Depots that sort small parcels by hand want to move that work to a raised table of mats with chutes beside the lanes. They need a parcel sorting robot with a tilting tray: it takes one parcel, drives to the right chute, tips the parcel in and returns. Depots order fleets from a catalogue and run them indoors on level tables, often all day, with staff close by. Orders come by 433 MHz radio. The robot finds its place from 13.56 MHz tags in the mats, each with a small magnet beside it.

The maker builds light warehouse vehicles. Tooling must pay for itself within two years, and final assembly is handwork with ordinary tools and simple gauges.

| Need | Target or limit |
|---|---|
| Volume | 4,000 a year |
| Parcel | 5 kg; 300 x 200 mm lying flat |
| Robot, tray level | at most 550 long, 460 wide, 220 mm high |
| Mass, empty | at most 18 kg |
| Speed | 2.5 m/s |
| Stop from full speed | within 1.5 m, also when the drives lose power |
| Step between mats | 3 mm |
| Tipping | within 1 s, over a chute edge 80 mm above the mat |
| Tray without power | stays shut, even if the robot is lifted by it |
| Supply | 24 V; 3.5 h at a mean draw of 36 W |
| Recharge | within 10 min at a 50 A dock |
| Dock | its fork grips a level tongue at the tail: contact faces at least 35 mm wide and 6 mm apart, centred 70 mm above the mat |
| Docking bump | 470 N |
| Tag reader | at most 25 mm above the mat |
| Works cost | at most 1,800 euros |

The designer's answer:

**1. What the numbers ask**

I allow 16 kg for the robot, so 21 kg loaded. Stopping from 2.5 m/s within 1.5 m needs 2.1 m/s². I design for 3 m/s², which takes 2.5²/(2 x 3) = 1.04 m and 63 N at the mat. The other load cases are 49 N of parcel, placed up to 100 mm off centre, and 470 N on the charging port.

**2. Hinge the tray at the right shoulder**

A hinge under the tray's middle would need almost no torque. But at 70 degrees it would carry the discharge lip about 150 mm below the hinge, which is below the mat. I put the axis 160 mm right of centre and 100 mm up. The lip then ends about 97 mm above the mat and outside the body.

The tray's side slopes at 43 degrees, so a tilt of 45 would leave the lip almost level. At 70 degrees it still falls by 27, enough for a friction of 0.5. The flat of the tray floor is about 360 x 310 mm with large round corners. Low ribs rise toward the discharge side, and a 300 x 200 mm box, laid lengthwise, lies flat clear of them.

**3. Pull the tray over with a crank**

A centred parcel asks 49 N x 0.16 m = 7.8 N m, and the tray with its carrier and arms adds about 2.5. A gearmotor on the tilt axis would be some 130 mm long and run into the right wheel drive. It would also need a brake to keep the tray shut.

Instead the gearmotor lies along the middle and turns a crank of 26.5 mm throw. A rod pulls a 45 mm lever on the front arm. Even if the greatest load met the greatest ratio, the crank would need 10.3 x 0.59 = 6.1 N m, against 7.5 rated and 15 peak. The peak is left for quick starts and parcels lying to the left.

At rest the crank lies seven degrees past dead centre against a cast stop. The tray squeezes four rubber rests by 1.5 mm, which holds the crank there without power. An eccentric at the lever levels the tray on a gauge.

**4. Stand both arms ahead of the wheel drive**

The right drive fills the space beside the axle, so the arms rise at 62 and 124 mm ahead of it. With a parcel 100 mm aft, the rear arm carries 49 x 224/62 = 177 N, or 28 N m at the hinge. A quick stroke raises this to an estimated 52 N m. The arms are therefore 8 mm S355, pressed on 15 mm squares of a C45 shaft. The rear one of its two 6804 bearings sees about 49 x 215.5/45 = 235 N from the parcel, plus the rod's pull; it can stand over 2 kN.

A 6 mm aluminium carrier joins the arms and backs the tray's discharge side.

**5. Lift the wheel motors above the axle**

- A motor in line with a 75 mm wheel, at 57 mm diameter, would reach down to 9 mm above the mat and, with the gearhead it needs, into the tag reader's place.
- A motor inside the wheel would have to give 1.2 N m from under 53 mm, where a 57 x 95 mm servo gives 0.4.

So each 100 W servo stands 53 mm above its axle and drives through a 16 to 50 toothed belt. At 2.5 m/s the wheel turns at 637 rpm and the motor at 1,990, against 2,400 rated. A stop at 3 m/s² asks 63/2 x 0.0375 = 1.18 N m a wheel, against 1.2 rated and 2.4 peak. Both sides use the same pieces.

**6. Spring only one castor**

Four rigid points would lift a driving wheel at a mat joint. The rear castor is rigid and makes a tripod with the wheels. The front one slides in a ball bushing, with 7 mm of travel up and 4 down. Its spring gives 1.06 N/mm x 35 mm = 37 N, or 6.0 N m against diving at 163 mm from the axle. A loaded stop asks an estimated 5.2. At the top of the travel it presses with 45 N; a spring of 2.15 N/mm would reach 52 and take more load off the driving wheels.

With the strut on its buffer the nose dips by 7 x 241/163 = 10.3 mm, and a skirt 10 mm up would touch the mat. From 172 mm ahead of the axle the skirt's floor therefore lies 14 mm up, which leaves 3.7 mm at the nose. The lower floor behind it keeps 10 - 7 x 168/163 = 2.8 mm.

**7. Choose the battery for its charging rate**

The pack holds 24 V x 6 Ah = 144 Wh, which is 4.0 h at 36 W. Ordinary lithium-ion would be lighter, but 50 A is over eight times this capacity per hour. Lithium titanate takes that, at 2.8 kg. A contactor keeps the port's contacts dead until the robot is docked.

**8. Let cost and volume choose the processes**

- Tray and top shell are moulded ABS, the skirt PC-ABS. Thermoformed skins would need trimming and separate bosses. Over two years, even a 40,000 euro mould adds only 5 euros to each of 8,000 shells. Walls get draft, and one slide forms the visor's opening.
- Drive brackets, bearing covers and tilt frame are die-cast A380, with 0.5 mm of stock where bearings and feet are machined.
- The chassis is a flat 4 mm aluminium plate. A 2 mm steel plate would weigh half as much again and be about a third as stiff.
- Arms, crank, rod and sheet-metal brackets are laser-cut. Shafts are turned and ground, and wheel pulleys sintered.
- Three like servo boards serve all three motors.

**Bought parts**

- Servos, gearmotor, belts and motor pulleys
- Bearings, bushes, castors and ball bushing
- Battery, fuses, contactor, range sensor and connectors
- Pillars and fasteners

**Cables**

- No cable crosses a moving joint, and saddles hold the long runs clear of crank and arms.
- Plugs are keyed. The leads to the shell have enough slack to lift it 200 mm.

**Assembly**

1. Press nuts and standoffs into the chassis; fit the boards.
2. Build each axle, with bearings, pulley and belt, on its cover. Slide it into the bracket, add and tension the motor, then close the guard.
3. Dowel and screw on the drives; fit the wheels and front castor.
4. Build the tilt module, fit it and set its eccentric.
5. Fit the port bracket, then the rear castor's bridge on its feet; then switchgear and battery.
6. Screw on the skirt from below, add the pillars and lower the shell over the arms.
7. Screw on carrier and tray.

**Service**

With tray, carrier and shell off, a wheel drive comes out after its wheel, its plugs and four screws reached through the skirt. Both wheels are renewed when a tyre measures 73 mm across, which is 1 mm of wear.

**Check against the brief**

- Volume: not shown. The tooling suits 4,000 a year, but its payback is not costed; this and the assembly hours must be worked out.
- Parcel: size met. Larger rigid boxes rest their corners on the slopes. 5 kg is met in static strength, with an estimated 115 MPa on the rear arm's square against 355; fatigue is still to be calculated.
- Size: met, 482 x 413 x 200 mm.
- Mass: open. A first estimate gives 14 kg, but the pieces add up to about 16 without cables. These and the boards' components have 2 kg left, and must be added up. They bring the robot above the 16 kg allowed in section 1, so the loads of a stop must then be recalculated. To be weighed.
- Speed: met, 2.5 m/s.
- Stop: 1.04 m plus reaction under control; an estimated 1.3 m through the brake resistor without power. Both to be tested. An empty robot has only about 76 N on its driving wheels, so 3 m/s² asks a friction of 0.6.
- 3 mm step: met on paper at a single joint, in both directions. In reverse the castors trail the other way, and a step under the rear one asks 3 x 187/155 = 3.6 mm of the strut, so that 3.5 mm of upward travel would fall short even with new tyres. With tyres worn by 1 mm it asks (1 x 342 + 3 x 187)/155 = 5.8 mm of the 7. The other 1.2 mm let the tyres flatten by 1.2 x 155/342 = 0.5 mm under load, to be measured. A sunken mat shorter than 342 mm is harder: under both driving wheels, a hollow deeper than 7 x 179/342 = 3.7 mm, or 3.2 in reverse, puts the strut on its buffer and unloads them. Wear of 1 mm takes 1 mm from both, so there a 3 mm step is missed on worn tyres. Flattening takes its own depth too: in reverse even new tyres miss the step there if they flatten by more than 3.17 - 3 = 0.17 mm. The strut therefore needs 4 x 342/155 = 8.8 mm of upward travel, and more for flattening; the skirt's clearance must then be recalculated.
- Tipping: 168 degrees of crank at 360 degrees/s is 0.47 s, plus acceleration; to be tested. Chute edge met, at about 97 mm.
- Tray shut without power: met by geometry; lifting to be tested.
- Supply: met with a new pack, 4.0 h at 36 W; 3.5 h takes 126 Wh, so the pack must be renewed at 88% of its capacity. The mean draw is to be tested.
- Recharge: 6 Ah/50 A = 7.2 min; to be tested with the pack's own limits.
- Dock: met, 36 mm bare between the tongue's lips, 6 mm apart and 70 mm up.
- Docking bump: an estimated 150 MPa in the S355 bracket, against 355; the plastic housing's stress is yet to be found. Both to be tested.
- Tag reader: height met, about 21 mm up. Reading tags and magnets at full speed is to be tested, and so is the 433 MHz radio's range.
- Works cost: not costed; a priced parts list with labour and tooling must be set against the 1,800 euros. Like drives, like servo boards, moulded skins and a tilt drive without a brake serve it.

**Trade-offs and open points**

- The arm slots are open and can nip a finger, and close to dead centre even a small current presses hard. So the controller is to shut the tray at 90 degrees/s of crank, in 168/90 = 1.9 s, with the current held to what squeezing the rests takes, and to reverse it when it meets a finger in either stroke; neither the current limit nor the reversal is in the model yet. The force is to be measured on a dummy finger, also at the slots' right ends, where the arms close in as the tray tips. This hazard stays open: if the force can injure, the slots must be guarded.
- In a quick stroke with a badly placed parcel, an arm may pass its slot's edge by only an estimated 0.1 mm. Tolerances can use that up, so the 11.5 mm slots must be widened, or the arms held more stiffly, before the mould is cut.
- The wheels have no parking brake, so the robot belongs on level tables.
- A hard stop with the parcel well forward lands on the front buffer.

design.py (build123d, millimetres) builds the pieces and their assembly, and ends with product, the parts list, where each made piece names the folder of its shop programs. Its other words: bodies: what moves as one, the first standing still; joins: how the copies of a body hold; joints: a tree, each at 0 in the pose drawn; lifted: off the floor for this move; stops: copies that meet at the end of a range; loops: pins that close a linkage; couples: gears, screws, belts and cables; rolls: how it runs on the floor; springs: their two ends; cables: drawn only; order: each copy with the way it comes from, and how far; show: about six seconds of the product at work; along: threaded on before the wire is fixed; bends: pressed aside as the other moves; carries: the load of its use; yearly: how many are made in a year; spec: the ratings, loads, sizes and flows of such a product; drives: what moves each axis; tools: tool points with their payload. Part 1 of 3:

FILE: design.py
"""Two-wheeled parcel sorting robot with a tray that tips over its right side. The nose points to +x; the origin lies under the axle."""

from functools import cache
from math import acos, atan2, cos, degrees, dist, radians, sin, sqrt, tan, tau

from build123d import *


# Body
LENGTH, WIDTH, HEIGHT = 482, 413, 200
HALF_L, HALF_W, END_R, CORNER_R = LENGTH / 2, 197, 260, 100  # the plan at the waist
BOTTOM, WAIST, DECK = 10, 78, 132
CHIN = (168, 4)  # from this x on the skirt's floor ramps up so far, to clear the mat when the nose dives
SHOULDER_R, BILGE_R, WALL, DRAFT = 22, 6, 2.5, 1
SEAM = [(-250, 97), (-238, 83), (-222, 66), (-202, 53), (-165, 43.5), (-124, 49), (-84, 59), (-43, 72), (5, 78), (68, 69), (120, 56), (172, 45.5), (220, 50), (250, 60)]  # x, z
SEAM_GAP = 0.4
NOTCH_W, NOTCH_Z, NOTCH_INSET, NOTCH_BLEND = 18, 111, 9, 1.5
NOTCH_X = (-197, -67, 52, 159)
ARM_X, SLOT_W, SLOT_Y = (62, 124), 11.5, (-163, 60)
LIP_RELIEF = 3  # the lips under the slots stop so far short of their right ends
REST_X, REST_Y, REST_D, REST_H, REST_SCREWS, REST_FLANGE = 191, 60, 20, 16.5, 34, 2
REST_SQUEEZE, REST_HOLLOW, REST_ROOF = 1.5, 14, 3.5  # the shut tray presses each hollow rest down so far, at 19 N a mm
LAMP_X, LAMP_PITCH, LAMP_WINDOW = -203, 25, (23, 19)  # the power switch stands in the middle window
VISOR = [(0, 103), (95, 104.5), (152, 107), (145, 95), (100, 91), (54, 88), (48, 77), (0, 77)]  # y, z of one half
VISOR_RECESS = 1.5
SENSOR_X, SENSOR_Z, SENSOR_SCREWS, SENSOR_BOSS = 230, 90, 36, (5, 1.8)  # for a 42 x 15 x 16 time-of-flight module and 2.2 tapping screws
RIB_T, RIB_H, BOSS_D, PILOT_D = 1.5, 6, 6, 2.3  # ribs, bosses and holes for 2.9 tapping screws
RIB_X = (-150, -85, -20, sum(ARM_X) / 2, 155)

# Tray
TRAY_FLOOR, TRAY_T, TRAY_FILLET, TRAY_TURN = 149, 3, 20, 20  # the ends' arcs run out 20 degrees from the middle
TRAY_LOW, TRAY_HIGH = (189, 163, 280), (236.5, 218, 470)  # half length, half width and end radius at the floor and at the tips
TRAY_RIM = [(0, HEIGHT), (35, 197.5), (60, 191), (80, 183.5), (110, 175.5), (140, 171), (186, 167), (240, 166)]  # y, z
TRAY_SCREW_Y, TRAY_RIB_PITCH, TRAY_BEAD = 42, 57, 3
TRAY_BAND, BAND_Z, BAND_T, BAND_GAP = (192, 164, 280), 144, 2, 27  # the foot round the underside: its plan, and the gap at each rest
TRAY_SPRUE, TRAY_RIB_Z = (-23, 0), 140
# The carrier has its own screws into the arms. The tray's screws clamp metal sleeves on to it, whose flanges hold the ABS down with 2 MPa in a quick stroke.
CARRIER_SCREW_Y, SUNK_HOLE, SLEEVE_D, SLEEVE_FLANGE, SLEEVE_PRESS = 21, (5.5, 11.2), 10, (13, 1.5), 0.06  # the hole is for ISO 10642 M5
CARRIER_X, CARRIER_W, CARRIER_T, CARRIER_Z, CARRIER_WINDOW = (-125, 144), 124, 6, 139, (-80, 56, 80)  # the window: middle, length, width
# The carrier's wing backs the discharge side, so that a parcel sliding over the lip doesn't bend the tray down on to the shell.
WING_X, WING_Y, WING_WINDOW, WING_PITCH = 110, -136, (-96, 74, 42), 92  # the corners of its edge; its two windows: middle, length, width
SLEEVE_L = TRAY_FLOOR - CARRIER_Z - CARRIER_T

# Wheel drive. Its pieces lie about the axle (Z, outward), with Y up and Z = 0 on the joint of bracket and cover.
TYRE_D, TYRE_W, HUB_D, TREADS = 75, 26, 53, 30
AXLE_Z, DRIVE_Y = TYRE_D / 2, 172
HUB_BACK, HUB_SEAT, HUB_DISH, HUB_FACE, HUB_PCD = 6, 21.5, 29.5, WIDTH / 2 - DRIVE_Y, 22
HUB_DISH_D, HUB_SINK, ARCH_W = (36, 49), 4.2, 92
ARCH_LEAN = 3  # the mould's halves shut on each other here
HUB_BORE, HUB_REGISTER = 45, 3
SHAFT_D, BEARING_D, BEARING_W, RING_D = 12, 28, 8, 16  # 6001 bearings
N7, H7, F7 = -0.02, 0.01, 0.03  # what a bore is over size: for a pressed bearing, a floating bearing, a keyed hub
LEAD_IN = 0.5  # the chamfer at the mouths of seats and bores
KEY_W, KEY_DEPTH, KEY_REACH = 4, 2.5, 7.8  # DIN 6885 on a 12 shaft: width, depth in the shaft, reach of the hub's keyway
END_THREAD, SHIM_T, PLAY = 13, 1, 0.3
FLANGE_D, FLANGE_Z, SEAT_Z, AXLE_END, AXLE_KEY = 32, 14, 2, -32.5, (-16, -10)
STOCK, LIP_D, DOWEL_SLIP, DOWEL_DEPTH, COVER_THREAD, FLANGE_PLAY = 0.5, 24, 4.05, 6.5, 11, 0.04
BELT_PITCH, BELT_W, BELT_Z, TEETH, CENTRES = 3, 15, -24, (16, 50), 53  # belt 210-3M-15, with 6.4 teeth in mesh
PULLEY_Z, PULLEY_W, PULLEY_FLANGE, BELT_T, PITCH_LINE = -24, 17, (50.5, 1.5), 1.2, 0.38
PINION_Z, PINION_HUB = BELT_Z - 0.5, (18, 5)  # the motor pulley's hub guides one edge of the belt, the wheel pulley's flange the other
INNER_SEAT = PULLEY_Z - SHIM_T - BEARING_W - PLAY
CASE_W, CASE_Y, CASE_DEPTH, CASE_WALL, CASE_FLOOR, CASE_BOSS_Y = 62, (-29.5, 85), 32, 2.6, 4, 29.5
COVER_W, COVER_TOP, COVER_T = 86, 44, 4
COVER_SCREWS = [(s * 25.5, y) for s in (-1, 1) for y in (-24, 36)]
COVER_DOWELS = [(-26, 25), (26, 23)]  # unlike, so that the cover fits one way
GUARD_T, GUARD_SCREWS, DRIVER_HOLE = 1.5, [(x, CASE_Y[1] - 5.5) for x, _ in COVER_SCREWS[::2]], 8.5
FOOT_X, FOOT_INNER, FOOT_T, FOOT_SCREWS, FOOT_DOWEL = 42, 32, 7, (-8, -26), -17
MOTOR_D, MOTOR_L, MOTOR_PILOT, MOTOR_PCD, MOTOR_SHAFT, ENCODER_D = 57, 95, 25, 45, 8, 45
SLACKEN, TIGHTEN, PILOT_SLOT = 3, 1, MOTOR_PILOT + 0.1  # the motor slides down in slots to enter the belt, and up to tension it
TAKE_UP, SLOT_SHIFT = SLACKEN + TIGHTEN, (TIGHTEN - SLACKEN) / 2

# Tilt drive. Its pieces lie in the plane y, z (their X, Y), with Z along the robot.
PIVOT, CRANK_AT, TILT = (-160, 100), (-8, 86), 70
THROW, LEVER, LEVER_ANGLE, OVER_CENTRE = 26.5, 45, -115, 7  # at rest the crank lies past dead centre, where the squeezed rests hold it on its stop and lock the tray
ARM_T, NIP = 8, 0.4  # on the way over dead centre the tray nips its rubber rests by so many degrees more
# The rod's pin on the lever is an eccentric. Before the shell goes on it is turned until the arms lie level on a gauge, and its screw then clamps it; it moves the tray 4.5 up or down at the left rests.
ECCENTRIC, ECCENTRIC_ANGLE, JOURNAL_D, JOURNAL_BUSH_D, ECCENTRIC_BORE, ECCENTRIC_HEAD = 0.75, 100, 10, 12, 6.1, (16, 14, 4)  # the head: diameter, across its flats, height
CRANK_T, CRANK_SINK, ROD_T, PIN_D, PIN_PLAY, BUSH_D, SENSOR_GAP = 12, (17, 3.1), 5, 8, 0.03, 10, 1.2
# Both arms stand ahead of the load. With 5 kg lying 100 aft the rear one carries 52 N m in a quick stroke, or 115 MPa on its square.
SQUARE, SQUARE_R, SQUARE_PRESS = 15, 1, 0.03  # the arms are pressed on, without play
TILT_D, TILT_BEARING_D, TILT_BEARING_W, COLLAR_D, TILT_THREAD, ARM_HUB_R, ARM_WASHER_T = 20, 32, 7, 23, 16, 17, 4  # 6804 bearings
TUBE_X = (ARM_X[0] + ARM_T / 2 + SHIM_T, ARM_X[1] - ARM_T / 2 - SHIM_T)
LEVER_X = ARM_X[1] - ARM_T / 2  # the lever's inner face
PIN_X = LEVER_X - PIN_D  # the crank's outer face
CRANK_X = PIN_X - CRANK_T  # its inner face, on the shoulder of the gearhead's shaft
TILT_SHAFT_L, COLLAR_L, SQUARE_L = ARM_X[1] - ARM_X[0] + ARM_T - 2 * PLAY, TUBE_X[1] - TUBE_X[0] - 2 * TILT_BEARING_W, ARM_T
WEB_X, WEB_T, RIM_H, TUBE_D, CRANK_HUB_R, GEAR_L, TILT_MOTOR_L = 96, 4, 28, 40, 14, 58, 72  # the deep rim keeps the frame from twisting the arms against their slots
GEAR_D, GEAR_PILOT, GEAR_PCD, GEAR_SHOULDER, GEAR_LEAD_IN = 52, 32, 40, 15, 0.3
NOSE_R, NOSE_W, STOP_D, STOP_H, OVERRUN = 37, 16, 12, 14, 3  # the far stop lies so many degrees past the stroke
FRAME_FOOT = (-52, 168, -RIM_H, 20)  # middle, length, back, front
FRAME_SCREWS, FRAME_PINS = [(x, y) for x in (78, 108) for y in (-120, 22)], [(108, -100), (108, 2)]

# Chassis and what stands on it
CHASSIS_Z, CHASSIS_T, CHASSIS_INSET = 17, 4, 10
BED = CHASSIS_Z + CHASSIS_T
CLINCH_HOLE = {3: 4.2, 4: 5.4, 5: 6.4}
SHEET_T, BEND_R, PORT_T, PORT_BEND_R = 2, 2, 2.5, 4
SKIRT_SCREWS = [(x, s * y) for x, y in ((-160, 144), (-90, 170), (150, 154)) for s in (-1, 1)]
PILLAR_L = 85
PILLAR_Z = NOTCH_Z - WALL - PILLAR_L
CASTOR_X, CASTOR_D, CASTOR_H, CASTOR_TRAIL, CASTOR_WELL, STEM_D, STEM_L = (-167, 175), 40, 52, 12, 72, 10, 15
BRIDGE_W, BRIDGE_Y, BRIDGE_FOOT, BRIDGE_SCREWS, BRIDGE_Z = 34, 39, 56, (18, 98), BED + PORT_T  # it stands on the port bracket's feet
STRUT_D, STRUT_TRAVEL, STRUT_PLATE, STRUT_T, STRUT_PITCH, STRUT_PILLAR_L, SEAT_T = 16, (-4, 7), 80, 6, 66, 70, 3  # the front castor rides on a strut
BUSHING_D, BUSHING_L, BUSHING_FLANGE, BUSHING_PCD, BUSHING_SINK = 28, 37, (37, 6), 38, 4  # linear ball bushing LMK16UU
STRUT_FOOT, STRUT_Z = CASTOR_H + SEAT_T, BED + STRUT_PILLAR_L
BUSHING_TOP = STRUT_Z + STRUT_T + BUSHING_FLANGE[1]
STRUT_L, BUFFER_T = BUSHING_TOP - STRUT_TRAVEL[0] - STRUT_FOOT, BUSHING_TOP - BUSHING_L - STRUT_TRAVEL[1] - STRUT_FOOT
# The spring gives 37 N as fitted, and 33 to 45 over the travel, so that the wheels keep their load. It holds the nose up with 6 N m, where a loaded stop asks 5.2; on the buffer the skirt keeps 3.7 off the mat at the nose, and 2.8 behind the ramp.
SPRING_D, SPRING_WIRE, SPRING_L, SPRING_FREE, SPRING_COILS = 34, 2.2, STRUT_Z - STRUT_FOOT, 71, 7
BATTERY_X, BATTERY, STRAP_W, STRAP_FOOT, STRAP_SCREWS = -85, (88, 240, 68), 44, 146, (24, 274)
PAD_T, PAD_SQUEEZED = 3, 2
STRAP_Y, CRADLE, PAD = BATTERY[1] / 2 + 2.5, (BATTERY[0] / 2 + 2, BATTERY[1] / 2 - 10, 22), (STRAP_W, BATTERY[1] - 24)  # the cradle: half width, half length, height
BATTERY_Z = BED + SHEET_T + PAD_SQUEEZED
BATTERY_INLETS = {"charge": ("XT120", 52, 70), "load": ("XT60", 89, 70), "data": ("PH5", 28, 82)}  # kind, y, z on its rear face
PORT_X, PORT_Z, PORT_W, PORT_H, PORT_DEPTH, PORT_SCREW_Y = -237.5, 70, 78, 44, 36, 48
TONGUE_T, TONGUE_L, CONTACT_T, CONTACT_W, TERMINAL_Z, TERMINAL_H = 3, 30, 1.5, 40, 13, 8
TONGUE_NOSE, RAMP, RAIL, LIP_W, SHUT_OFF = 5, 20, (4, 9), 1.75, 3  # the nose ramps up to the blades, and the rails' lips hold their edges down
INSERT_D, INSERT_FLANGE, TERMINAL_BOSS = 6.4, (10, 1), 13  # contact and lug are clamped on the insert's flange, with no plastic between
PORT_BACK, PORT_FOOT_X, CONTACT_LEG = PORT_X + PORT_DEPTH, -188.5, TERMINAL_Z + 7
# The port's bracket is a lipped web between two gussets with screwed feet. The robot creeps on to the dock; a bump at 0.2 m/s gives 470 N, and 150 MPa in the bracket.
PORT_NOTCH_R, PORT_LIP, PORT_WEB, PORT_WINDOW = 2.2, 10, (98, 72), (CONTACT_W + 6, 43)  # the web: the length of its lips, and its height over them
CHEEK_Y, CHEEK_L, CHEEK_TOE, CHEEK_FOOT, CHEEK_HOLE = 63, 51.5, 12, 41, 4.8  # to the outside of a gusset, its length, the height of its toe, to the edge of its foot
PORT_CORNER, PORT_RELIEF = PORT_T + PORT_BEND_R, PORT_T / 2
CHEEK_HALF = PORT_WEB[1] / 2 - PORT_CORNER - 2 * PORT_RELIEF  # half the length of a gusset's bend
MAIN_FUSE_AT, SUPPLY_FUSE_AT, DOCK_FUSE_AT, CONTACTOR_AT = (-178, 100), (-153, 100), (-187, -89), (-160, -98)
FUSE, SMALL_FUSE, CONTACTOR, STUD_H = (22, 44, 14, 58, 30), (14, 24, 14, 36, 14), (32, 32, 38, 46, 18), 6  # length, width, height, pitch of screws, pitch of studs
BOARD_T, STANDOFF_L, BOARD_EDGE = 1.6, 10, 4.5
BOARD_Z = CHASSIS_Z + STANDOFF_L
MAIN_BOARD, SERVO_BOARD, READER_BOARD, LAMP_BOARD = (124, 84), (88, 66), (72, 72), (34, 102)
MAIN_AT = Pos(120, 96, BOARD_Z)
SERVO_AT = [Pos(8, -92, BOARD_Z), Pos(8, 92, BOARD_Z), Pos(160, -88, BOARD_Z) * Rot(0, 0, 90)]
PLUGS = {"XT120": (21, 10.5, 18, 10), "XT60": (15.6, 8.2, 15.5, 8), "XT30": (10.2, 5.2, 10.5, 5), "VH3": (11.8, 8.5, 9.4, 6),  # socket length, width, height; what the plug adds
         **{f"XH{poles}": (2.5 * poles + 2.4, 5.75, 7, 2.8) for poles in (3, 5)}, **{f"PH{poles}": (2 * poles + 1.9, 4.5, 6, 2) for poles in (3, 4, 5, 8, 10)}}
SHROUD, PLUG_FLOOR, POWER_PINS = 0.6, 1.5, {"XT120": (2, 11, 6), "XT60": (2, 7.2, 4.5), "XT30": (2, 5, 1.8), "VH3": (3, 3.96, 1.7), "switch": (2, 7, 1.25)}  # count, pitch, hole
# Sockets of one kind have one order of pins, and no PH socket carries 24 V.
MAIN_SOCKETS = {"supply": ("XT60", -14, 35, 180), **{f"power {k}": ("XT30", -55, y, 90) for k, y in enumerate((-18, 12, -3), 1)}, "range": ("PH3", 57, -20, 90),
                **{name: (kind, x, -37, 0) for name, kind, x in (("battery", "PH5", -46), ("bus 2", "PH4", -33), ("bus 1", "PH4", -21), ("bus 3", "PH4", -9), ("reader", "PH10", 9), ("lamp", "XH5", 30), ("dock", "XH3", 45))}}
SERVO_SOCKETS = {"power": ("XT30", 29, 27.5, 180), "motor": ("VH3", 38, -5, 270), "encoder": ("PH8", -39, 13.5, 90), "bus": ("PH4", -39, -3.5, 90), "home": ("PH3", -39, -16.5, 90)}
READER_SOCKET, LAMP_SOCKET, AERIAL_AT = ("PH10", 0, 18, 0), ("XH5", 11, 20, 90), (57, 13)  # kind, x, y, turn on their boards
READER_Z, READER_WINDOW = 20, 84
LAMP_Z, LAMP_SHIFT = DECK - WALL - 8, 6  # the lamp board's top, and how far its middle lies ahead of the windows
LAMP_SCREWS = [(-LAMP_SHIFT, -46), (-LAMP_SHIFT, 46), (12, 0)]
NOSE_LANE, SIDE_LANE, TOP_LANE, FLOOR_SADDLES = 221, 130, 33, [(55, -48), (55, 33), (122.5, -46), (122.5, -105)]  # where the cables are clipped


def polar(radius, angle, centre=(0, 0)):
    return centre[0] + radius * cos(radians(angle)), centre[1] + radius * sin(radians(angle))


def heading(start, end):
    return degrees(atan2(end[1] - start[1], end[0] - start[0]))


LEVER_PIN = polar(LEVER, LEVER_ANGLE, PIVOT)
LEVER_HOLE = polar(ECCENTRIC, ECCENTRIC_ANGLE, polar(LEVER, LEVER_ANGLE))  # about the pivot
HOME = heading(CRANK_AT, LEVER_PIN) % 360 - OVER_CENTRE
CRANK_PIN = polar(THROW, HOME, CRANK_AT)
ROD_L = dist(CRANK_PIN, LEVER_PIN)
ROD_EYES = [(0, BUSH_D), (ROD_L, JOURNAL_BUSH_D)]


def crank_angle(tilt):
    """The crank's direction when the tray is tilted so far."""
    eye = polar(LEVER, LEVER_ANGLE + tilt, PIVOT)
    span = dist(eye, CRANK_AT)
    return heading(CRANK_AT, eye) % 360 + degrees(acos((THROW**2 + span**2 - ROD_L**2) / (2 * THROW * span)))


STROKE = crank_angle(TILT) - HOME
SENSOR_AT = polar(NOSE_R, HOME, CRANK_AT)
FLANK = degrees(acos((CRANK_HUB_R - NOSE_W / 2) / NOSE_R) - acos((CRANK_HUB_R + STOP_D / 2) / NOSE_R))  # from the crank's middle line to a post that it touches
STOPS = [polar(NOSE_R, angle, CRANK_AT) for angle in (HOME - FLANK, HOME + STROKE + OVERRUN + FLANK)]
CORNER = (HALF_L - END_R + sqrt((END_R - CORNER_R) ** 2 - (HALF_W - CORNER_R) ** 2), HALF_W - CORNER_R)
TURN = heading((HALF_L - END_R, 0), CORNER)
RESTS = [(i * REST_X, k * REST_Y) for i in (-1, 1) for k in (-1, 1)]
REST_HOLES = [(x + s * REST_SCREWS / 2, y) for x, y in RESTS for s in (-1, 1)]
LAMP_HOLES = [(LAMP_X + LAMP_SHIFT + x, y) for x, y in LAMP_SCREWS]
MOTOR_SCREWS = [polar(MOTOR_PCD / 2, 90 * k, (0, CENTRES)) for k in range(4)]
HUB_SCREWS = [polar(HUB_PCD / 2, 30 + 120 * k) for k in range(3)]
WINDOWS = [(LAMP_X, k * LAMP_PITCH) for k in (-1, 0, 1)]
LAMPS = WINDOWS[::2]
TRAY_SCREWS, CARRIER_SCREWS = ([(x, s * y) for x in ARM_X for s in (-1, 1)] for y in (TRAY_SCREW_Y, CARRIER_SCREW_Y))
ARM_THREADS = [s * y - PIVOT[0] for y in (TRAY_SCREW_Y, CARRIER_SCREW_Y) for s in (-1, 1)]
UP, DOWN = (Align.CENTER, Align.CENTER, Align.MIN), (Align.CENTER, Align.CENTER, Align.MAX)


def on_plan(x, side, inset):
    """The place at x that lies so far inside the left (1) or right (-1) flank, with its X pointing outward."""
    sine = min(max(abs(x) - CORNER[0], 0) / (CORNER_R - inset), 1)
    y = CORNER[1] + (CORNER_R - inset) * sqrt(1 - sine**2)
    return Location((x, side * y, 0), side * degrees(acos(sine if x > 0 else -sine)))


NOTCHES = [on_plan(x, side, NOTCH_INSET) for x in NOTCH_X for side in (-1, 1)]


def corners(size, edge=BOARD_EDGE):
    return [(i * (size[0] / 2 - edge), k * (size[1] / 2 - edge)) for i in (-1, 1) for k in (-1, 1)]


# ---------------------------------------------------------------- the skin

def oval(z, half_l, half_w, end_r, turn):
    """A plan of straight sides, arched ends and round corners; the ends' arcs run out at the angle turn."""
    corner_r = (half_w - end_r * sin(radians(turn))) / (1 - sin(radians(turn)))
    joint = polar(end_r, turn, (half_l - end_r, 0))
    side = (joint[0] - corner_r * cos(radians(turn)), half_w)
    with BuildSketch(Plane.XY.offset(z)) as sketch:
        with BuildLine():
            for s in (-1, 1):
                ThreePointArc((s * joint[0], -joint[1]), (s * half_l, 0), (s * joint[0], joint[1]))
                Line((-side[0], s * half_w), (side[0], s * half_w))
                for k in (-1, 1):
                    RadiusArc((s * joint[0], k * joint[1]), (s * side[0], k * half_w), -s * k * corner_r)
        make_face()
    return sketch.sketch


def plan(z, inset):
    return oval(z, HALF_L - inset, HALF_W - inset, END_R - inset, TURN)


def drafted(sketch, to, angle=DRAFT):
    """A level sketch drawn out to the height to, with sides that lean in by the angle."""
    solids = []
    for face in sketch.faces():
        base = Plane(face.center(), z_dir=(0, 0, 1 if to > face.center().Z else -1))
        with BuildPart() as part:
            extrude(face, amount=abs(to - base.origin.Z), dir=base.z_dir)
            draft([side for side in part.faces() if abs(side.normal_at().Z) < 0.5], base, angle)
        solids += part.solids()
    return Part(solids)


def post(d, z0, z1, angle=DRAFT):
    """A round boss or core pin of diameter d at z0, which narrows toward z1."""
    with BuildSketch(Plane.XY.offset(z0)) as sketch:
        Circle(d / 2)
    return drafted(sketch.sketch, z1, angle)


def rib(length, width, z0, z1, angle=0.5):
    """A rib of that size at z0, which narrows toward z1."""
    with BuildSketch(Plane.XY.offset(z0)) as sketch:
        Rectangle(length, width)
    return drafted(sketch.sketch, z1, angle)


@cache
def below_seam(lift=0):
    with BuildPart() as part:
        with BuildSketch(Plane.XZ):
            with BuildLine():
                wave = Spline([(x, z + lift) for x, z in SEAM])
                Polyline(wave @ 1, (300, (wave @ 1).Y), (300, -60), (-300, -60), (-300, (wave @ 0).Y), wave @ 0)
            make_face()
        extrude(amount=300, both=True)
    return part.part


@cache
def hood(inset=0, notched=True):
    """The top shell as a solid, so far under its skin."""
    with BuildPart() as part:
        add(drafted(plan(30, inset - (WAIST - 30) * tan(radians(DRAFT))), DECK - inset))
        fillet(part.edges().group_by(Axis.Z)[-1], SHOULDER_R - inset)
        if notched:
            with BuildSketch(Plane.XY.offset(NOTCH_Z - inset)) as notches:
                with Locations(NOTCHES), Locations((10, 0)):
                    SlotCenterToCenter(20, NOTCH_W + 2 * inset)
            add(drafted(notches.sketch, DECK + 5, -2), mode=Mode.SUBTRACT)
            if not inset:
                fillet(part.edges(Select.NEW).filter_by(lambda e: e.bounding_box().max.Z > NOTCH_Z + 1), NOTCH_BLEND)
    return part.part


@cache
def tub(inset=0):
    """The skirt as a solid, so far under its skin."""
    with BuildPart() as part:
        add(drafted(plan(110, inset - (110 - WAIST) * tan(radians(DRAFT))), BOTTOM + inset))
        fillet(part.edges().group_by(Axis.Z)[0], BILGE_R - inset)
        x, z, rise = CHIN[0] - inset * tan(radians(22.5)), BOTTOM + inset, CHIN[1]
        with BuildSketch(Plane.XZ):
            Polygon((x - 20, z - 20), (300, z - 20), (300, z + rise), (x + rise, z + rise), align=None)
        extrude(amount=300, both=True, mode=Mode.SUBTRACT)
    return part.part


def visor_prism(grow=0, lean=0):
    with BuildSketch(Plane.XY.offset(180)) as outline:
        Polygon(*[(-y, z) for y, z in VISOR[1:-1]], *VISOR[-2::-1], align=None)
        if grow:
            offset(amount=grow, kind=Kind.INTERSECTION)
    with BuildPart() as part, Locations(Plane.YZ):
        add(drafted(outline.sketch, 270, lean) if lean else extrude(outline.sketch, amount=90, mode=Mode.PRIVATE))
    return part.part


def port_outline(grow=0):
    """The port's mouth about its middle: the sides lean out, and the upper corners are cut."""
    w, h = PORT_W / 2, PORT_H / 2
    with BuildSketch() as sketch:
        Polygon((2 - w, -h), (w - 2, -h), (w, h - 8), (w - 5, h), (5 - w, h), (-w, h - 8), align=None)
        fillet(sketch.vertices(), 4)
        if grow:
            offset(amount=grow)
    return sketch.sketch


def port_opening():
    with BuildPart() as part:
        extrude(Plane.YZ.offset(-HALF_L - 5) * Pos(0, PORT_Z) * port_outline(0.8), amount=16)
    return part.part


@cache
def shell_openings():
    """Slots, status windows and screw holes, which narrow downward."""
    under = DECK - WALL
    with BuildSketch(Plane.XY.offset(DECK + 1)) as slots:
        with Locations(*[(x, sum(SLOT_Y) / 2) for x in ARM_X]):
            RectangleRounded(SLOT_W, SLOT_Y[1] - SLOT_Y[0], 2)
    with BuildSketch(Plane.XY.offset(DECK + 1)) as windows:
        with Locations(WINDOWS):
            RectangleRounded(*LAMP_WINDOW, 1)
    with BuildPart() as part:
        add([drafted(slots.sketch, under - RIB_H), drafted(windows.sketch, under)])
        with Locations(NOTCHES):
            add(post(4.8, NOTCH_Z + 1, NOTCH_Z - WALL))
        with Locations(REST_HOLES):
            add(post(PILOT_D + 0.1, DECK + 1, LAMP_Z, 0.5))
    return part.part


def lip_reliefs():
    """The room under the slots' right ends, into which the tipped arms lean."""
    under = DECK - WALL
    with BuildPart() as part, Locations(*[(x, SLOT_Y[0]) for x in ARM_X]):
        add(rib(2 * SLOT_W, 2 * LIP_RELIEF, under - RIB_H - 1, under, SHUT_OFF))
    return part.part


def make_top_shell():
    under = DECK - WALL
    with BuildPart() as inside:
        with Locations(*[(x, 0) for x in RIB_X]):
            add(rib(RIB_T, 2 * HALF_W, under + 1, under - RIB_H))
        with GridLocations(0, 180, 1, 2):
            add(rib(LENGTH, RIB_T, under + 1, under - RIB_H))
        with Locations((RIB_X[0] - 50, 0), (RIB_X[-1] + 50, 0)), GridLocations(0, 2 * REST_Y, 1, 2):  # under the rests
            add(rib(100, RIB_T, under + 1, under - RIB_H))
        add(hood(WALL / 2), mode=Mode.INTERSECT)
        with BuildSketch(Plane.XY.offset(under + 1)) as lips:
            with Locations(*[(x, sum(SLOT_Y) / 2) for x in ARM_X]):
                RectangleRounded(SLOT_W + 3.2, SLOT_Y[1] - SLOT_Y[0] + 3.2, 3.6)
        add(drafted(lips.sketch, under - RIB_H))
        with Locations(*REST_HOLES, *LAMP_HOLES):
            add(post(BOSS_D, under + 1, LAMP_Z))
    with BuildPart() as part:
        add(hood())
        add(hood(WALL), mode=Mode.SUBTRACT)
        add(below_seam(), mode=Mode.SUBTRACT)
        add(inside.part)
        add([visor_prism(), port_opening(), shell_openings()], mode=Mode.SUBTRACT)
        add(lip_reliefs(), mode=Mode.SUBTRACT)
        with Locations(LAMP_HOLES):
            add(post(PILOT_D + 0.1, LAMP_Z - 1, under + 0.5, 0.5), mode=Mode.SUBTRACT)
    return part.part


@cache
def skirt_openings():
    """Wheel arches, wells and screw holes, which narrow upward."""
    floor = BOTTOM + WALL
    with BuildSketch() as arches:
        with GridLocations(0, 2 * (DRIVE_Y + 20), 1, 2):
            RectangleRounded(ARCH_W, 44, 5)
    with BuildSketch() as wells:  # they also lay the screws of all three drives open
        with GridLocations(0, 2 * (DRIVE_Y - 16), 1, 2):
            RectangleRounded(2 * FOOT_X + 16, 44, 4)
        with Locations(FRAME_SCREWS + STRUT_HOLES[2:]):  # the strut's front nuts reach into the raised floor
            Circle(6)
        with Locations(*[(x, 0) for x in CASTOR_X]):
            Circle(CASTOR_WELL / 2)
    with BuildPart() as part:
        add([drafted(arches.sketch, WAIST + 2, ARCH_LEAN), drafted(wells.sketch, floor + CHIN[1])])
        with Locations(SKIRT_SCREWS):
            add([post(10, BOTTOM - 1, CHASSIS_Z - WALL, 3), post(4.9, BOTTOM, CHASSIS_Z)])
    return part.part


def make_skirt():
    floor = BOTTOM + WALL
    with BuildPart() as inside:
        with GridLocations(0, 2 * HALF_W - 12, 1, 2):  # the arches leave a cheek on each side
            add(rib(ARCH_W + 2 * WALL - 1, 20, floor - 1, 45, ARCH_LEAN))
        with Locations(NOTCHES):
            add(post(10, floor - 1, PILLAR_Z))
            with Locations((6, 0)):
                add(rib(8, 4, floor - 1, PILLAR_Z - 1))
        with Locations(*[on_plan(x, side, 5.3) for x in (-165, 178) for side in (-1, 1)]):  # these lap behind the shell
            add(rib(6, 2, floor - 1, 50))
        add(tub(WALL / 2), mode=Mode.INTERSECT)
        with Locations(SKIRT_SCREWS):
            add(post(15, floor - 1, CHASSIS_Z, 3))
        with Locations(corners(READER_BOARD)):
            add(post(BOSS_D, floor - 1, READER_Z))
    with BuildPart() as part:
        add(tub())
        add(tub(WALL), mode=Mode.SUBTRACT)
        add(below_seam(-SEAM_GAP), mode=Mode.INTERSECT)
        add(inside.part)
        add([port_opening(), skirt_openings()], mode=Mode.SUBTRACT)
        with Locations(NOTCHES), Locations((0, 0, PILLAR_Z)):
            Cylinder(2.46, 9.5, align=DOWN, mode=Mode.SUBTRACT)
        with Locations(corners(READER_BOARD)):
            add(post(PILOT_D + 0.1, READER_Z + 1, BOTTOM + 1.3, 0.5), mode=Mode.SUBTRACT)
    return part.part


def make_visor_window():
    with BuildPart() as flange:
        add(hood(WALL + 0.1, False))
        add(visor_prism(2.5), mode=Mode.INTERSECT)
    with BuildPart() as part:
        add(hood(VISOR_RECESS, False))
        add(visor_prism(-0.05, 0.55), mode=Mode.INTERSECT)
        add(flange.part)
        add(hood(WALL + 1.4, False), mode=Mode.SUBTRACT)
        with Locations(Plane.YZ), Locations(*[(s * SENSOR_SCREWS / 2, SENSOR_Z) for s in (-1, 1)]):
            add(post(SENSOR_BOSS[0], HALF_L - 3, SENSOR_X))
            add(post(SENSOR_BOSS[1], SENSOR_X - 1, HALF_L - 4.5, 0.5), mode=Mode.SUBTRACT)
    return part.part


def make_status_lens():
    with BuildPart() as part:
        Box(LAMP_WINDOW[0] + 5, LAMP_WINDOW[1] + 5, 1.2, align=DOWN)
        with BuildSketch() as pane:
            RectangleRounded(LAMP_WINDOW[0] - 0.3, LAMP_WINDOW[1] - 0.3, 1)
        add(drafted(pane.sketch, WALL))
        add(rib(LAMP_WINDOW[0] - 3, LAMP_WINDOW[1] - 3, -1.2, WALL - 1.5, 2), mode=Mode.SUBTRACT)
    return part.part


def make_tray_rest():
    with BuildPart() as part:
        with BuildSketch():
            with PolarLocations(0, 2):
                add(waisted((0, REST_D / 2 + 0.5), (REST_SCREWS / 2, 5)))
            with GridLocations(REST_SCREWS, 0, 2, 1):
                Circle(1.6, mode=Mode.SUBTRACT)
        extrude(amount=REST_FLANGE)
        add(post(REST_D, 0, REST_H))
        fillet(part.edges().sort_by(Axis.Z)[-1], 1.5)
        add(rounded(post(REST_HOLLOW, 0, REST_H - REST_ROOF), -1, 1.5), mode=Mode.SUBTRACT)
    return part.part


@cache
def dish(depth=0):
    """The hollow of the tray as a solid, grown so far into its wall."""
    out, rise = depth * tan(radians(22.5)), (HEIGHT + 5 - TRAY_FLOOR + depth) / (HEIGHT - TRAY_FLOOR)
    low = [size + out for size in TRAY_LOW]
    high = [size + (b - a) * rise for size, a, b in zip(low, TRAY_LOW, TRAY_HIGH)]
    with BuildPart() as part:
        loft([oval(TRAY_FLOOR - depth, *low, TRAY_TURN), oval(HEIGHT + 5, *high, TRAY_TURN)], ruled=True)
        fillet(part.edges().group_by(Axis.Z)[0], TRAY_FILLET + depth)
    return part.part


@cache
def below_rim(lift=0):
    with BuildPart() as part:
        with BuildSketch(Plane.YZ):
            with BuildLine():
                wave = Spline([(y, z + lift) for y, z in [(-y, z) for y, z in TRAY_RIM[:0:-1]] + TRAY_RIM])
                Polyline(wave @ 1, ((wave @ 1).X, 80), ((wave @ 0).X, 80), wave @ 0)
            make_face()
        extrude(amount=300, both=True)
    return part.part


def carrier_outline():
    """A plate over both arms, with its wing to the right; the tray's ribs are let in round it."""
    (back, front), side = CARRIER_X, CARRIER_W / 2
    with BuildSketch() as sketch:
        Polygon((back, side), (back, -side), (-WING_X, WING_Y), (WING_X, WING_Y), (front, -side), (front, side), align=None)
        fillet(sketch.vertices(), 12)
    return sketch.sketch


def make_tray():
    under, seat, pad = TRAY_FLOOR - TRAY_T, CARRIER_Z + CARRIER_T, DECK + REST_H - REST_SQUEEZE
    with BuildSketch(Plane.XY.offset(TRAY_RIB_Z - 1)) as pocket:
        add(carrier_outline())
        offset(amount=1)
    with BuildPart() as beneath:
        with GridLocations(46, 0, 7, 1):
            add(rib(1.7, 2 * HALF_W, under + 1, TRAY_RIB_Z))
        with GridLocations(0, 52, 1, 5):
            add(rib(LENGTH, 1.7, under + 1, TRAY_RIB_Z))
        ring = [size - inset for size, inset in zip(TRAY_LOW, (11, 20, 20))]
        add(drafted(oval(under + 1, *[size - 0.9 for size in ring], TRAY_TURN), TRAY_RIB_Z - 1, 0.5), mode=Mode.INTERSECT)
        add(drafted(oval(under + 1, *ring, TRAY_TURN), TRAY_RIB_Z, 0.5) - drafted(oval(under + 1, *[size - 1.8 for size in ring], TRAY_TURN), TRAY_RIB_Z - 1, -0.5))
        add(drafted(pocket.sketch, seat, 3), mode=Mode.SUBTRACT)
        with Locations(TRAY_SCREWS):
            add(post(SLEEVE_FLANGE[0] + 4, under + 1, seat))
        with Locations(TRAY_SPRUE):
            add(post(6, under + 1, TRAY_RIB_Z, 3))
    with BuildPart() as pads:
        with Locations(RESTS):
            add(post(15, under + 20, pad))
            add(post(10, pad - 1, under + 20), mode=Mode.SUBTRACT)
        add(dish(TRAY_T / 2), mode=Mode.SUBTRACT)
    with BuildPart() as band:
        add(drafted(oval(under + 8, *TRAY_BAND, TRAY_TURN), BAND_Z))
        add(drafted(oval(under + 8, *[size - BAND_T for size in TRAY_BAND], TRAY_TURN), BAND_Z - 1, -0.5), mode=Mode.SUBTRACT)
        with Locations(RESTS):
            add(post(BAND_GAP, BAND_Z - 1, under + 9), mode=Mode.SUBTRACT)
        add(dish(TRAY_T / 2), mode=Mode.SUBTRACT)
    with BuildPart() as fins:  # they lift a flat parcel off the discharge slope
        for k in range(-2, 3):
            edge = -TRAY_LOW[1] + (6 if abs(k) == 2 else 0)
            with BuildSketch(Plane.YZ.offset(k * TRAY_RIB_PITCH)):
                Polygon((edge + 55, TRAY_FLOOR - 0.5), (edge + 3, TRAY_FLOOR + 4.5), (edge - 15, TRAY_FLOOR + 15.5), (edge - 19, TRAY_FLOOR + 15.5), (edge - 19, under), (edge + 55, under), align=None)
            extrude(amount=0.9, both=True)
        add(dish(TRAY_T / 2), mode=Mode.INTERSECT)
    with BuildPart() as part:
        add(dish(TRAY_T))
        add(dish(), mode=Mode.SUBTRACT)
        add(below_rim(), mode=Mode.INTERSECT)
        extrude(part.faces().filter_by(GeomType.EXTRUSION), amount=TRAY_BEAD, dir=(0, 0, -1))  # a blunt bead all round the rim
        add([beneath.part, pads.part, band.part, fins.part])
        with Locations(*[(x, y, TRAY_FLOOR) for x, y in TRAY_SCREWS]):
            CounterBoreHole((SLEEVE_D - SLEEVE_PRESS) / 2, SLEEVE_FLANGE[0] / 2 + 0.1, SLEEVE_FLANGE[1], depth=8)
    return part.part


def make_tray_sleeve():
    """It is pressed into the tray's floor, and stands on the carrier; Z = 0 is its top."""
    with BuildPart() as part:
        Cylinder(SLEEVE_D / 2, SLEEVE_L, align=DOWN)
        chamfer(part.edges().sort_by(Axis.Z)[0], 0.3)
        Cylinder(SLEEVE_FLANGE[0] / 2, SLEEVE_FLANGE[1], align=DOWN)
        CounterSinkHole(SUNK_HOLE[0] / 2, SUNK_HOLE[1] / 2, counter_sink_angle=90)
    return part.part


# ---------------------------------------------------------------- wheel drive

def make_tyre():
    with BuildPart() as part:
        with BuildSketch(Plane.XZ) as section:
            with Locations((HUB_D / 2, 0)):
                Rectangle((TYRE_D - HUB_D) / 2, TYRE_W, align=(Align.MIN, Align.CENTER))
            fillet(section.vertices().group_by(Axis.X)[-1], 7)
        revolve(axis=Axis.Z)
        for side in (-1, 1):  # staggered tread grooves over both shoulders
            with BuildSketch(Plane.XZ):
                with BuildLine():
                    r, w = TYRE_D / 2, side * TYRE_W / 2
                    Polyline((r - 1.5, 0.15 * w), (r - 1.7, 0.55 * w), (r - 3.6, 0.82 * w), (r - 6.5, 1.02 * w), (r + 1, 1.02 * w), (r + 1, 0.15 * w), close=True)
                make_face()
            groove = extrude(amount=0.8, both=True, mode=Mode.PRIVATE)
            with PolarLocations(0, TREADS, start_angle=(1 + side / 2) * 180 / TREADS):
                add(groove, mode=Mode.SUBTRACT)
    return part.part


def make_hub():
    r = HUB_D / 2
    with BuildPart() as part:
        with Locations((0, 0, HUB_BACK)):
            Cylinder(r, HUB_FACE - HUB_BACK, align=UP)
        chamfer(part.edges().filter_by(GeomType.CIRCLE), 0.5)
        with Locations((0, 0, HUB_DISH)):
            Cone(HUB_DISH_D[0] / 2, HUB_DISH_D[1] / 2, HUB_FACE - HUB_DISH, align=UP, mode=Mode.SUBTRACT)
        with Locations((0, 0, HUB_SEAT)):  # the register for the axle's flange
            Cylinder(FLANGE_D / 2, HUB_SEAT, align=DOWN, mode=Mode.SUBTRACT)
        with Locations((0, 0, HUB_SEAT - HUB_REGISTER)):
            Cylinder(HUB_BORE / 2, HUB_SEAT, align=DOWN, mode=Mode.SUBTRACT)
        chamfer(part.edges().filter_by(GeomType.CIRCLE).filter_by(lambda e: abs(e.radius - FLANGE_D / 2) < 0.01).sort_by(Axis.Z)[0], 0.5)
        with Locations(*[(x, y, HUB_DISH) for x, y in HUB_SCREWS]):
            CounterBoreHole(2.25, 4, HUB_SINK, depth=10)
    return part.part


def keyway(start, end):
    """A DIN 6885 keyseat on the +X side of the axle, between the middles of its round ends."""
    with BuildPart() as part:
        with BuildSketch(Plane.YZ.offset(SHAFT_D / 2 - KEY_DEPTH)):
            with Locations((0, (start + end) / 2)):
                SlotCenterToCenter(abs(end - start), KEY_W, rotation=90)
        extrude(amount=KEY_DEPTH + 1)
    return part.part


def make_axle():
    with BuildPart() as part:
        for d, z0, z1 in ((SHAFT_D, AXLE_END, SEAT_Z), (RING_D, SEAT_Z, FLANGE_Z), (FLANGE_D - FLANGE_PLAY, FLANGE_Z, HUB_SEAT)):
            with Locations((0, 0, z0)):
                Cylinder(d / 2, z1 - z0, align=UP)
        rims = part.edges().filter_by(GeomType.CIRCLE).sort_by(Axis.Z)
        chamfer([rims[0], rims[-1]], 0.5)
        with Locations(*[(x, y, HUB_SEAT) for x, y in HUB_SCREWS]):
            Hole(2, HUB_SEAT - FLANGE_Z + 0.5)
        with Locations((0, 0, AXLE_END)):
            Cylinder(2.5, END_THREAD, align=UP, mode=Mode.SUBTRACT)
        add(keyway(*AXLE_KEY), mode=Mode.SUBTRACT)
    return part.part


def tip_radius(teeth):
    return teeth * BELT_PITCH / tau - PITCH_LINE


def toothed(teeth):
    """The outline of an HTD 3M pulley."""
    with BuildSketch() as sketch:
        Circle(tip_radius(teeth))
        with PolarLocations(tip_radius(teeth) + 0.2, teeth):
            SlotCenterToCenter(1, 1.9, mode=Mode.SUBTRACT)
    return sketch.sketch


def keyed_bore(d):
    """A bore with its DIN 6885 keyway toward +X."""
    with BuildSketch() as sketch:
        Circle(d / 2)
        Rectangle(KEY_REACH, KEY_W, align=(Align.MIN, Align.CENTER))
    return sketch.sketch


def mouth(d, z, way, size=LEAD_IN):
    """The cone that chamfers a bore of diameter d where it opens at z, upward (1) or downward (-1)."""
    with BuildPart() as part, Locations(Plane((0, 0, z), z_dir=(0, 0, -way))):
        Cone(d / 2 + size, d / 2 - size, 2 * size, align=UP)
    return part.part


def pressed_wheel_pulley():
    with BuildPart() as part:
        extrude(toothed(TEETH[1]), amount=PULLEY_W)
        with Locations((0, 0, PULLEY_W)):
            Cylinder(PULLEY_FLANGE[0] / 2, PULLEY_FLANGE[1], align=DOWN)
        with BuildSketch():
            add(keyed_bore(SHAFT_D + F7))
            with PolarLocations(15, 6, start_angle=30):
                Circle(4)
        extrude(amount=PULLEY_W, mode=Mode.SUBTRACT)
    return part.part


def make_wheel_pulley():
    with BuildPart() as part:
        add(pressed_wheel_pulley())
        add(mouth(SHAFT_D, PULLEY_W, 1), mode=Mode.SUBTRACT)
    return part.part


def rounded(core, end, radius):
    """A core with its lower (0) or upper (-1) rim rounded."""
    with BuildPart() as part:
        add(core)
        fillet(part.edges().group_by(Axis.Z)[end], radius)
    return part.part


def root_of(part, d, z):
    """The edge where a round boss of about that diameter meets the level z."""
    return part.edges().filter_by(GeomType.CIRCLE).filter_by(lambda e: abs(e.center().Z - z) < 0.01 and abs(2 * e.radius - d) < 0.3)


def bracket_cores(grow=0):
    """The pockets that core the screw bosses out from behind."""
    with BuildSketch(Plane.XY.offset(-CASE_DEPTH - 1)) as sketch:
        with Locations(COVER_SCREWS[::2] + GUARD_SCREWS):
            Circle(2.5 + grow)
        with Locations(*[(x, y - 6.5) for x, y in COVER_SCREWS[1::2]]):
            SlotCenterToCenter(13, 5 + 2 * grow, rotation=90)
    return drafted(sketch.sketch, grow - COVER_THREAD - 1.7, 2)


def cast_drive_bracket():
    """The die casting, with stock on the joint, in the seats and under the feet."""
    middle, tall, floor = sum(CASE_Y) / 2, CASE_Y[1] - CASE_Y[0], CASE_FLOOR - CASE_DEPTH
    top = Plane.XY.offset(STOCK)
    with BuildSketch(top) as outside:
        with Locations((0, middle)):
            RectangleRounded(CASE_W, tall, 5.5)
    with BuildSketch(top) as room:
        with Locations((0, middle)):
            Rectangle(CASE_W - 2 * CASE_WALL, tall - 2 * CASE_WALL)
        with Locations(*[(s * CASE_W / 2, y) for s in (-1, 1) for y in (CASE_Y[0] - 1.5, CASE_BOSS_Y, CASE_Y[1] + 1.5)]):  # bosses for screws and dowels
            Rectangle(19.5, 22, mode=Mode.SUBTRACT)
        fillet(room.vertices(), 2.5)
    with BuildSketch(top) as feet:
        with Locations(*[(s * (FOOT_X - 3), BED - AXLE_Z + FOOT_T / 2 - STOCK) for s in (-1, 1)]):
            RectangleRounded(20, FOOT_T + 2 * STOCK, 1.5)
    with BuildSketch(Plane.XY.offset(floor + 1)) as slots, Locations((0, SLOT_SHIFT)):
        with Locations((0, CENTRES)):
            SlotCenterToCenter(TAKE_UP, PILOT_SLOT - 1.2 * STOCK, rotation=90)
        with Locations(MOTOR_SCREWS):
            SlotCenterToCenter(TAKE_UP, 4.8, rotation=90)
    with BuildPart() as part:
        add([drafted(outside.sketch, -CASE_DEPTH), drafted(feet.sketch, -CASE_DEPTH)])
        add(rounded(drafted(room.sketch, floor, 1.5), 0, 1), mode=Mode.SUBTRACT)
        add([post(BEARING_D + 8, floor - 1, PULLEY_Z - SHIM_T, 3), post(BEARING_D + 7, -CASE_DEPTH, -CASE_DEPTH - 3.5, 3)])
        fillet(root_of(part, BEARING_D + 8, floor) + root_of(part, BEARING_D + 7, -CASE_DEPTH), 0.8)
        add(post(BEARING_D - 2 * STOCK, PULLEY_Z, INNER_SEAT + STOCK, 2), mode=Mode.SUBTRACT)
        add(post(LIP_D, PULLEY_Z, -CASE_DEPTH - 5, 2), mode=Mode.SUBTRACT)
        add([drafted(slots.sketch, -CASE_DEPTH - 1, 2), bracket_cores()], mode=Mode.SUBTRACT)
        for places, d, depth in ((COVER_SCREWS + GUARD_SCREWS, 3, COVER_THREAD - 1.5), (COVER_DOWELS, 3.4, DOWEL_DEPTH), ([(x, CASE_BOSS_Y + 0.5) for x, _ in COVER_DOWELS], 3.2, 10)):
            with Locations(places):
                add(post(d, 1, -depth, 2), mode=Mode.SUBTRACT)
    return part.part


def make_drive_bracket():
    sole = BED - AXLE_Z
    with BuildPart() as part:
        add(cast_drive_bracket())
        Box(120, 200, 2, align=UP, mode=Mode.SUBTRACT)
        with Locations(*[(s * (FOOT_X + 2), sole - 2, 0) for s in (-1, 1)]):
            Box(2 * (FOOT_X + 2 - FOOT_INNER), 4, 80, mode=Mode.SUBTRACT)
        with Locations((0, 0, INNER_SEAT)):  # the inner bearing floats
            Cylinder((BEARING_D + H7) / 2, 10, align=UP, mode=Mode.SUBTRACT)
        add(mouth(BEARING_D, PULLEY_Z - SHIM_T, 1), mode=Mode.SUBTRACT)
        with BuildSketch(Plane.XY.offset(-CASE_DEPTH)):
            with Locations((0, CENTRES + SLOT_SHIFT)):
                SlotCenterToCenter(TAKE_UP, PILOT_SLOT, rotation=90)
        extrude(amount=CASE_FLOOR, mode=Mode.SUBTRACT)
        with Locations(COVER_SCREWS + GUARD_SCREWS):
            Hole(2, COVER_THREAD)
        with Locations(COVER_DOWELS):
            Hole(2, DOWEL_DEPTH)
        with Locations(Plane.XZ.offset(-sole)):
            with Locations(*[(s * FOOT_X, z) for s in (-1, 1) for z in FOOT_SCREWS]):
                Hole(2.5, FOOT_T + 1)
            with Locations(*[(s * FOOT_X, FOOT_DOWEL) for s in (-1, 1)]):
                Hole(2, FOOT_T + 1)
    return part.part


def cast_bearing_cover():
    with BuildSketch() as plate:
        with Locations((0, (CASE_Y[0] + COVER_TOP) / 2)):
            RectangleRounded(COVER_W, COVER_TOP - CASE_Y[0], 5)
    with BuildPart() as part:
        add([drafted(plate.sketch, COVER_T, 2), post(BEARING_D + 8, 0, SEAT_Z - BEARING_W, 3)])
        fillet(root_of(part, BEARING_D + 8, 0), 1)
        add(post(BEARING_D - 2 * STOCK, SEAT_Z - BEARING_W - 1, SEAT_Z - STOCK, 2), mode=Mode.SUBTRACT)
        add(post(LIP_D, 0, COVER_T + 1, 2), mode=Mode.SUBTRACT)
        with Locations(MOTOR_SCREWS[3]):  # the motor's lowest screw and its driver pass here
            add(post(DRIVER_HOLE, -1, COVER_T + 1, -2), mode=Mode.SUBTRACT)
        with Locations(*[(x, y, COVER_T) for x, y in COVER_SCREWS]):
            CounterSinkHole(2.3, 4.48, depth=COVER_T + 1, counter_sink_angle=90)
    return part.part


def make_bearing_cover():
    with BuildPart() as part:
        add(cast_bearing_cover())
        with Locations((0, 0, SEAT_Z)):
            Cylinder((BEARING_D + N7) / 2, 10, align=DOWN, mode=Mode.SUBTRACT)
        add(mouth(BEARING_D, SEAT_Z - BEARING_W, -1), mode=Mode.SUBTRACT)
        with Locations(COVER_DOWELS):
            Hole(DOWEL_SLIP / 2, COVER_T + 1)
    return part.part

def make_belt_guard():
    """It shuts the case above the cover, once the belt is fitted and tensioned"""
    with BuildPart() as part:
        with BuildSketch() as sketch:
            with Locations((0, CASE_Y[1])):
                Rectangle(CASE_W, CASE_Y[1] - COVER_TOP - 0.5, align=(Align.CENTER, Align.MAX))
            fillet(sketch.vertices().group_by(Axis.Y)[-1], 5.5)
            with Locations(GUARD_SCREWS):
                Circle(2.25, mode=Mode.SUBTRACT)
        extrude(amount=GUARD_T)
    return part.part


# ---------------------------------------------------------------- tilt drive

def cast_tilt_frame():
    """The die casting; Z = 0 is the web's front face and the parting."""
    with BuildSketch() as web:
        with BuildLine():
            Polyline((-132, BED + 3), (28, BED + 3), (40, 102), (24, 118), (-164, 116), (-172, 92), close=True)
        make_face()
        fillet(web.vertices().filter_by(lambda v: v.Y > 50), 10)
    with BuildSketch() as panel:
        add(web.sketch)
        offset(amount=-3.2, kind=Kind.INTERSECTION)
    with BuildSketch() as window:
        Polygon((-120, 33), (-34, 33), (-34, 50), (-62, 62), (-62, 102), (-128, 102), align=None)
        fillet(window.vertices(), 6)
    with BuildSketch() as foot:
        with Locations((FRAME_FOOT[0], BED + FOOT_T / 2 - STOCK)):
            RectangleRounded(FRAME_FOOT[1], FOOT_T + 2 * STOCK, 1.5)
    with BuildPart() as part:
        add(drafted(web.sketch, -RIM_H, 1.5))
        add(rounded(drafted(Pos(0, 0, -RIM_H - 1) * panel.sketch, -WEB_T, 2), -1, 1.5), mode=Mode.SUBTRACT)
        add(drafted(Pos(0, 0, -WEB_T - 1) * window.sketch, 1, 3), mode=Mode.SUBTRACT)
        add([drafted(foot.sketch, z) for z in FRAME_FOOT[2:]])
        with Locations(PIVOT):
            add([post(TUBE_D, 0, x - WEB_X) for x in TUBE_X])
            for x, way in zip(TUBE_X, (1, -1)):
                add(post(TILT_BEARING_D - 2 * STOCK, x - WEB_X - way, x - WEB_X + way * (TILT_BEARING_W - STOCK), 2), mode=Mode.SUBTRACT)
                add(post(TILT_BEARING_D - 4, 0, x - WEB_X, -1.5), mode=Mode.SUBTRACT)
        with Locations(CRANK_AT):
            add(post(GEAR_PILOT - 1.2 * STOCK, -WEB_T - 1, 1, 2), mode=Mode.SUBTRACT)
        with Locations(STOPS):  # the crank's two hard stops
            add(post(STOP_D, 0, STOP_H))
            add(post(STOP_D / 2, STOP_H + 1, 0, 2), mode=Mode.SUBTRACT)
        fillet(root_of(part, STOP_D, 0), 1.5)
    return part.part


def make_tilt_frame():
    with BuildPart() as part:
        add(cast_tilt_frame())
        with Locations((0, BED - 2)):
            Box(400, 4, 100, mode=Mode.SUBTRACT)
        with Locations((*PIVOT, TUBE_X[0] + TILT_BEARING_W - WEB_X)):
            Cylinder((TILT_BEARING_D + N7) / 2, 10, align=DOWN, mode=Mode.SUBTRACT)
        with Locations((*PIVOT, TUBE_X[1] - TILT_BEARING_W - PLAY - WEB_X)):  # the front bearing floats
            Cylinder((TILT_BEARING_D + H7) / 2, 10, align=UP, mode=Mode.SUBTRACT)
        with Locations(PIVOT):
            add([mouth(TILT_BEARING_D, x - WEB_X, way) for x, way in zip(TUBE_X, (-1, 1))], mode=Mode.SUBTRACT)
        with Locations(CRANK_AT):
            Hole(GEAR_PILOT / 2, WEB_T + 1)
            add(mouth(GEAR_PILOT, -WEB_T, -1, GEAR_LEAD_IN), mode=Mode.SUBTRACT)
            with PolarLocations(GEAR_PCD / 2, 4, start_angle=45):
                Hole(2.75, WEB_T + 1)
        with Locations(SENSOR_AT):
            Hole(4, WEB_T + 1)
        for places, d in ((FRAME_SCREWS, 5), (FRAME_PINS, 4)):
            with Locations(Plane.XZ.offset(-BED)), Locations(*[(y, x - WEB_X) for x, y in places]):
                Hole(d / 2, FOOT_T + 1)
    return part.part


def make_tilt_shaft():
    with BuildPart() as squares:
        Box(SQUARE + SQUARE_PRESS, SQUARE + SQUARE_PRESS, TILT_SHAFT_L)
        chamfer(squares.edges().filter_by(Axis.Z, reverse=True), LEAD_IN)
        Cylinder(COLLAR_D, TILT_SHAFT_L - 2 * SQUARE_L)
    with BuildPart() as part:
        Cylinder(TILT_D / 2, TILT_SHAFT_L)
        chamfer(part.edges().filter_by(GeomType.CIRCLE), LEAD_IN)
        Cylinder(COLLAR_D / 2, COLLAR_L)
        add(squares.part, mode=Mode.INTERSECT)
        with Locations(*[(0, 0, s * TILT_SHAFT_L / 2) for s in (-1, 1)]):
            Hole(4, TILT_THREAD)
    return part.part


def arm_outline():
    """A goose neck about the pivot: it rises through its slot, and clears the slot's end when tipped. The lobe below is the lever."""
    top, eye = CARRIER_Z - PIVOT[1], polar(LEVER, LEVER_ANGLE)
    with BuildSketch() as sketch:
        Polygon((0, 10), (36, 10), (62, 16), (70, top), (214, top), (214, 21), (96, 20), (74, -3), (22, -11), polar(10, LEVER_ANGLE + 90, eye), polar(10, LEVER_ANGLE - 90, eye), (-13, 0), align=None)
        fillet(sketch.vertices().filter_by(lambda v: 20 < v.X < 210 and v.Y < top - 1), 20)
        fillet(sketch.vertices().filter_by(lambda v: v.Y > top - 1 or v.X > 210), 6)
        Circle(ARM_HUB_R)
        with Locations(eye):
            Circle(10)
    return sketch.sketch


def make_tilt_arm():
    with BuildPart() as part:
        with BuildSketch():
            add(arm_outline())
            RectangleRounded(SQUARE, SQUARE, SQUARE_R, mode=Mode.SUBTRACT)
            with Locations(LEVER_HOLE):
                Circle(3, mode=Mode.SUBTRACT)
        extrude(amount=ARM_T)
        add([mouth(SQUARE, 0, -1), mouth(SQUARE, ARM_T, 1)], mode=Mode.SUBTRACT)
        with Locations(Plane.XZ.offset(PIVOT[1] - CARRIER_Z)), Locations(*[(x, ARM_T / 2) for x in ARM_THREADS]):
            Hole(2.5, END_THREAD + 1)
    return part.part


def waisted(*circles):
    """The outline that a string takes round circles on the X axis, each given as (x, radius)."""
    (x0, r0), (x1, r1) = circles
    lean = degrees(acos((r0 - r1) / (x1 - x0)))
    with BuildSketch() as sketch:
        with BuildLine():
            ThreePointArc(polar(r0, lean, (x0, 0)), (x0 - r0, 0), polar(r0, -lean, (x0, 0)))
            ThreePointArc(polar(r1, -lean, (x1, 0)), (x1 + r1, 0), polar(r1, lean, (x1, 0)))
            for s in (-1, 1):
                Line(polar(r0, s * lean, (x0, 0)), polar(r1, s * lean, (x1, 0)))
        make_face()
    return sketch.sketch


def crank_outline():
    return waisted((0, CRANK_HUB_R), (NOSE_R, NOSE_W / 2))


def make_crank():
    """Its nose, beyond the pin, is the flag for the home sensor. The end washer is sunk, as the rod passes over it."""
    with BuildPart() as part:
        with BuildSketch():
            add(crank_outline())
            add(keyed_bore(SHAFT_D), rotation=-90, mode=Mode.SUBTRACT)
            with Locations((THROW, 0)):
                Circle(3, mode=Mode.SUBTRACT)
        extrude(amount=CRANK_T)
        add(mouth(SHAFT_D, 0, -1), mode=Mode.SUBTRACT)
        with Locations((0, 0, CRANK_T)):
            Hole(CRANK_SINK[0] / 2, CRANK_SINK[1])
    return part.part


def rod_outline():
    with BuildSketch() as sketch:
        Rectangle(ROD_L, 12, align=(Align.MIN, Align.CENTER))
        with Locations((0, 0), (ROD_L, 0)):
            Circle(10)
        fillet(sketch.vertices().filter_by(lambda v: abs(abs(v.Y) - 6) < 0.01), 10)
    return sketch.sketch


def make_rod():
    with BuildPart() as part:
        extrude(rod_outline(), amount=ROD_T)
        for x, d in ROD_EYES:
            with Locations((x, 0)):
                Hole(d / 2)
                add(mouth(d, 0, -1), mode=Mode.SUBTRACT)
    return part.part


def make_eccentric():
    """Its journal stands on the lever at Z = 0, and its screw passes off centre toward +X."""
    d, flats, height = ECCENTRIC_HEAD
    with BuildPart() as part:
        Cylinder((JOURNAL_D - PIN_PLAY) / 2, PIN_D, align=UP)
        chamfer(part.edges().sort_by(Axis.Z)[0], 0.3)
        with BuildSketch(Plane.XY.offset(PIN_D)):
            Circle(d / 2)
            Rectangle(flats, flats, mode=Mode.INTERSECT)
        extrude(amount=height)
        with Locations((ECCENTRIC, 0)):
            Hole(ECCENTRIC_BORE / 2)
    return part.part
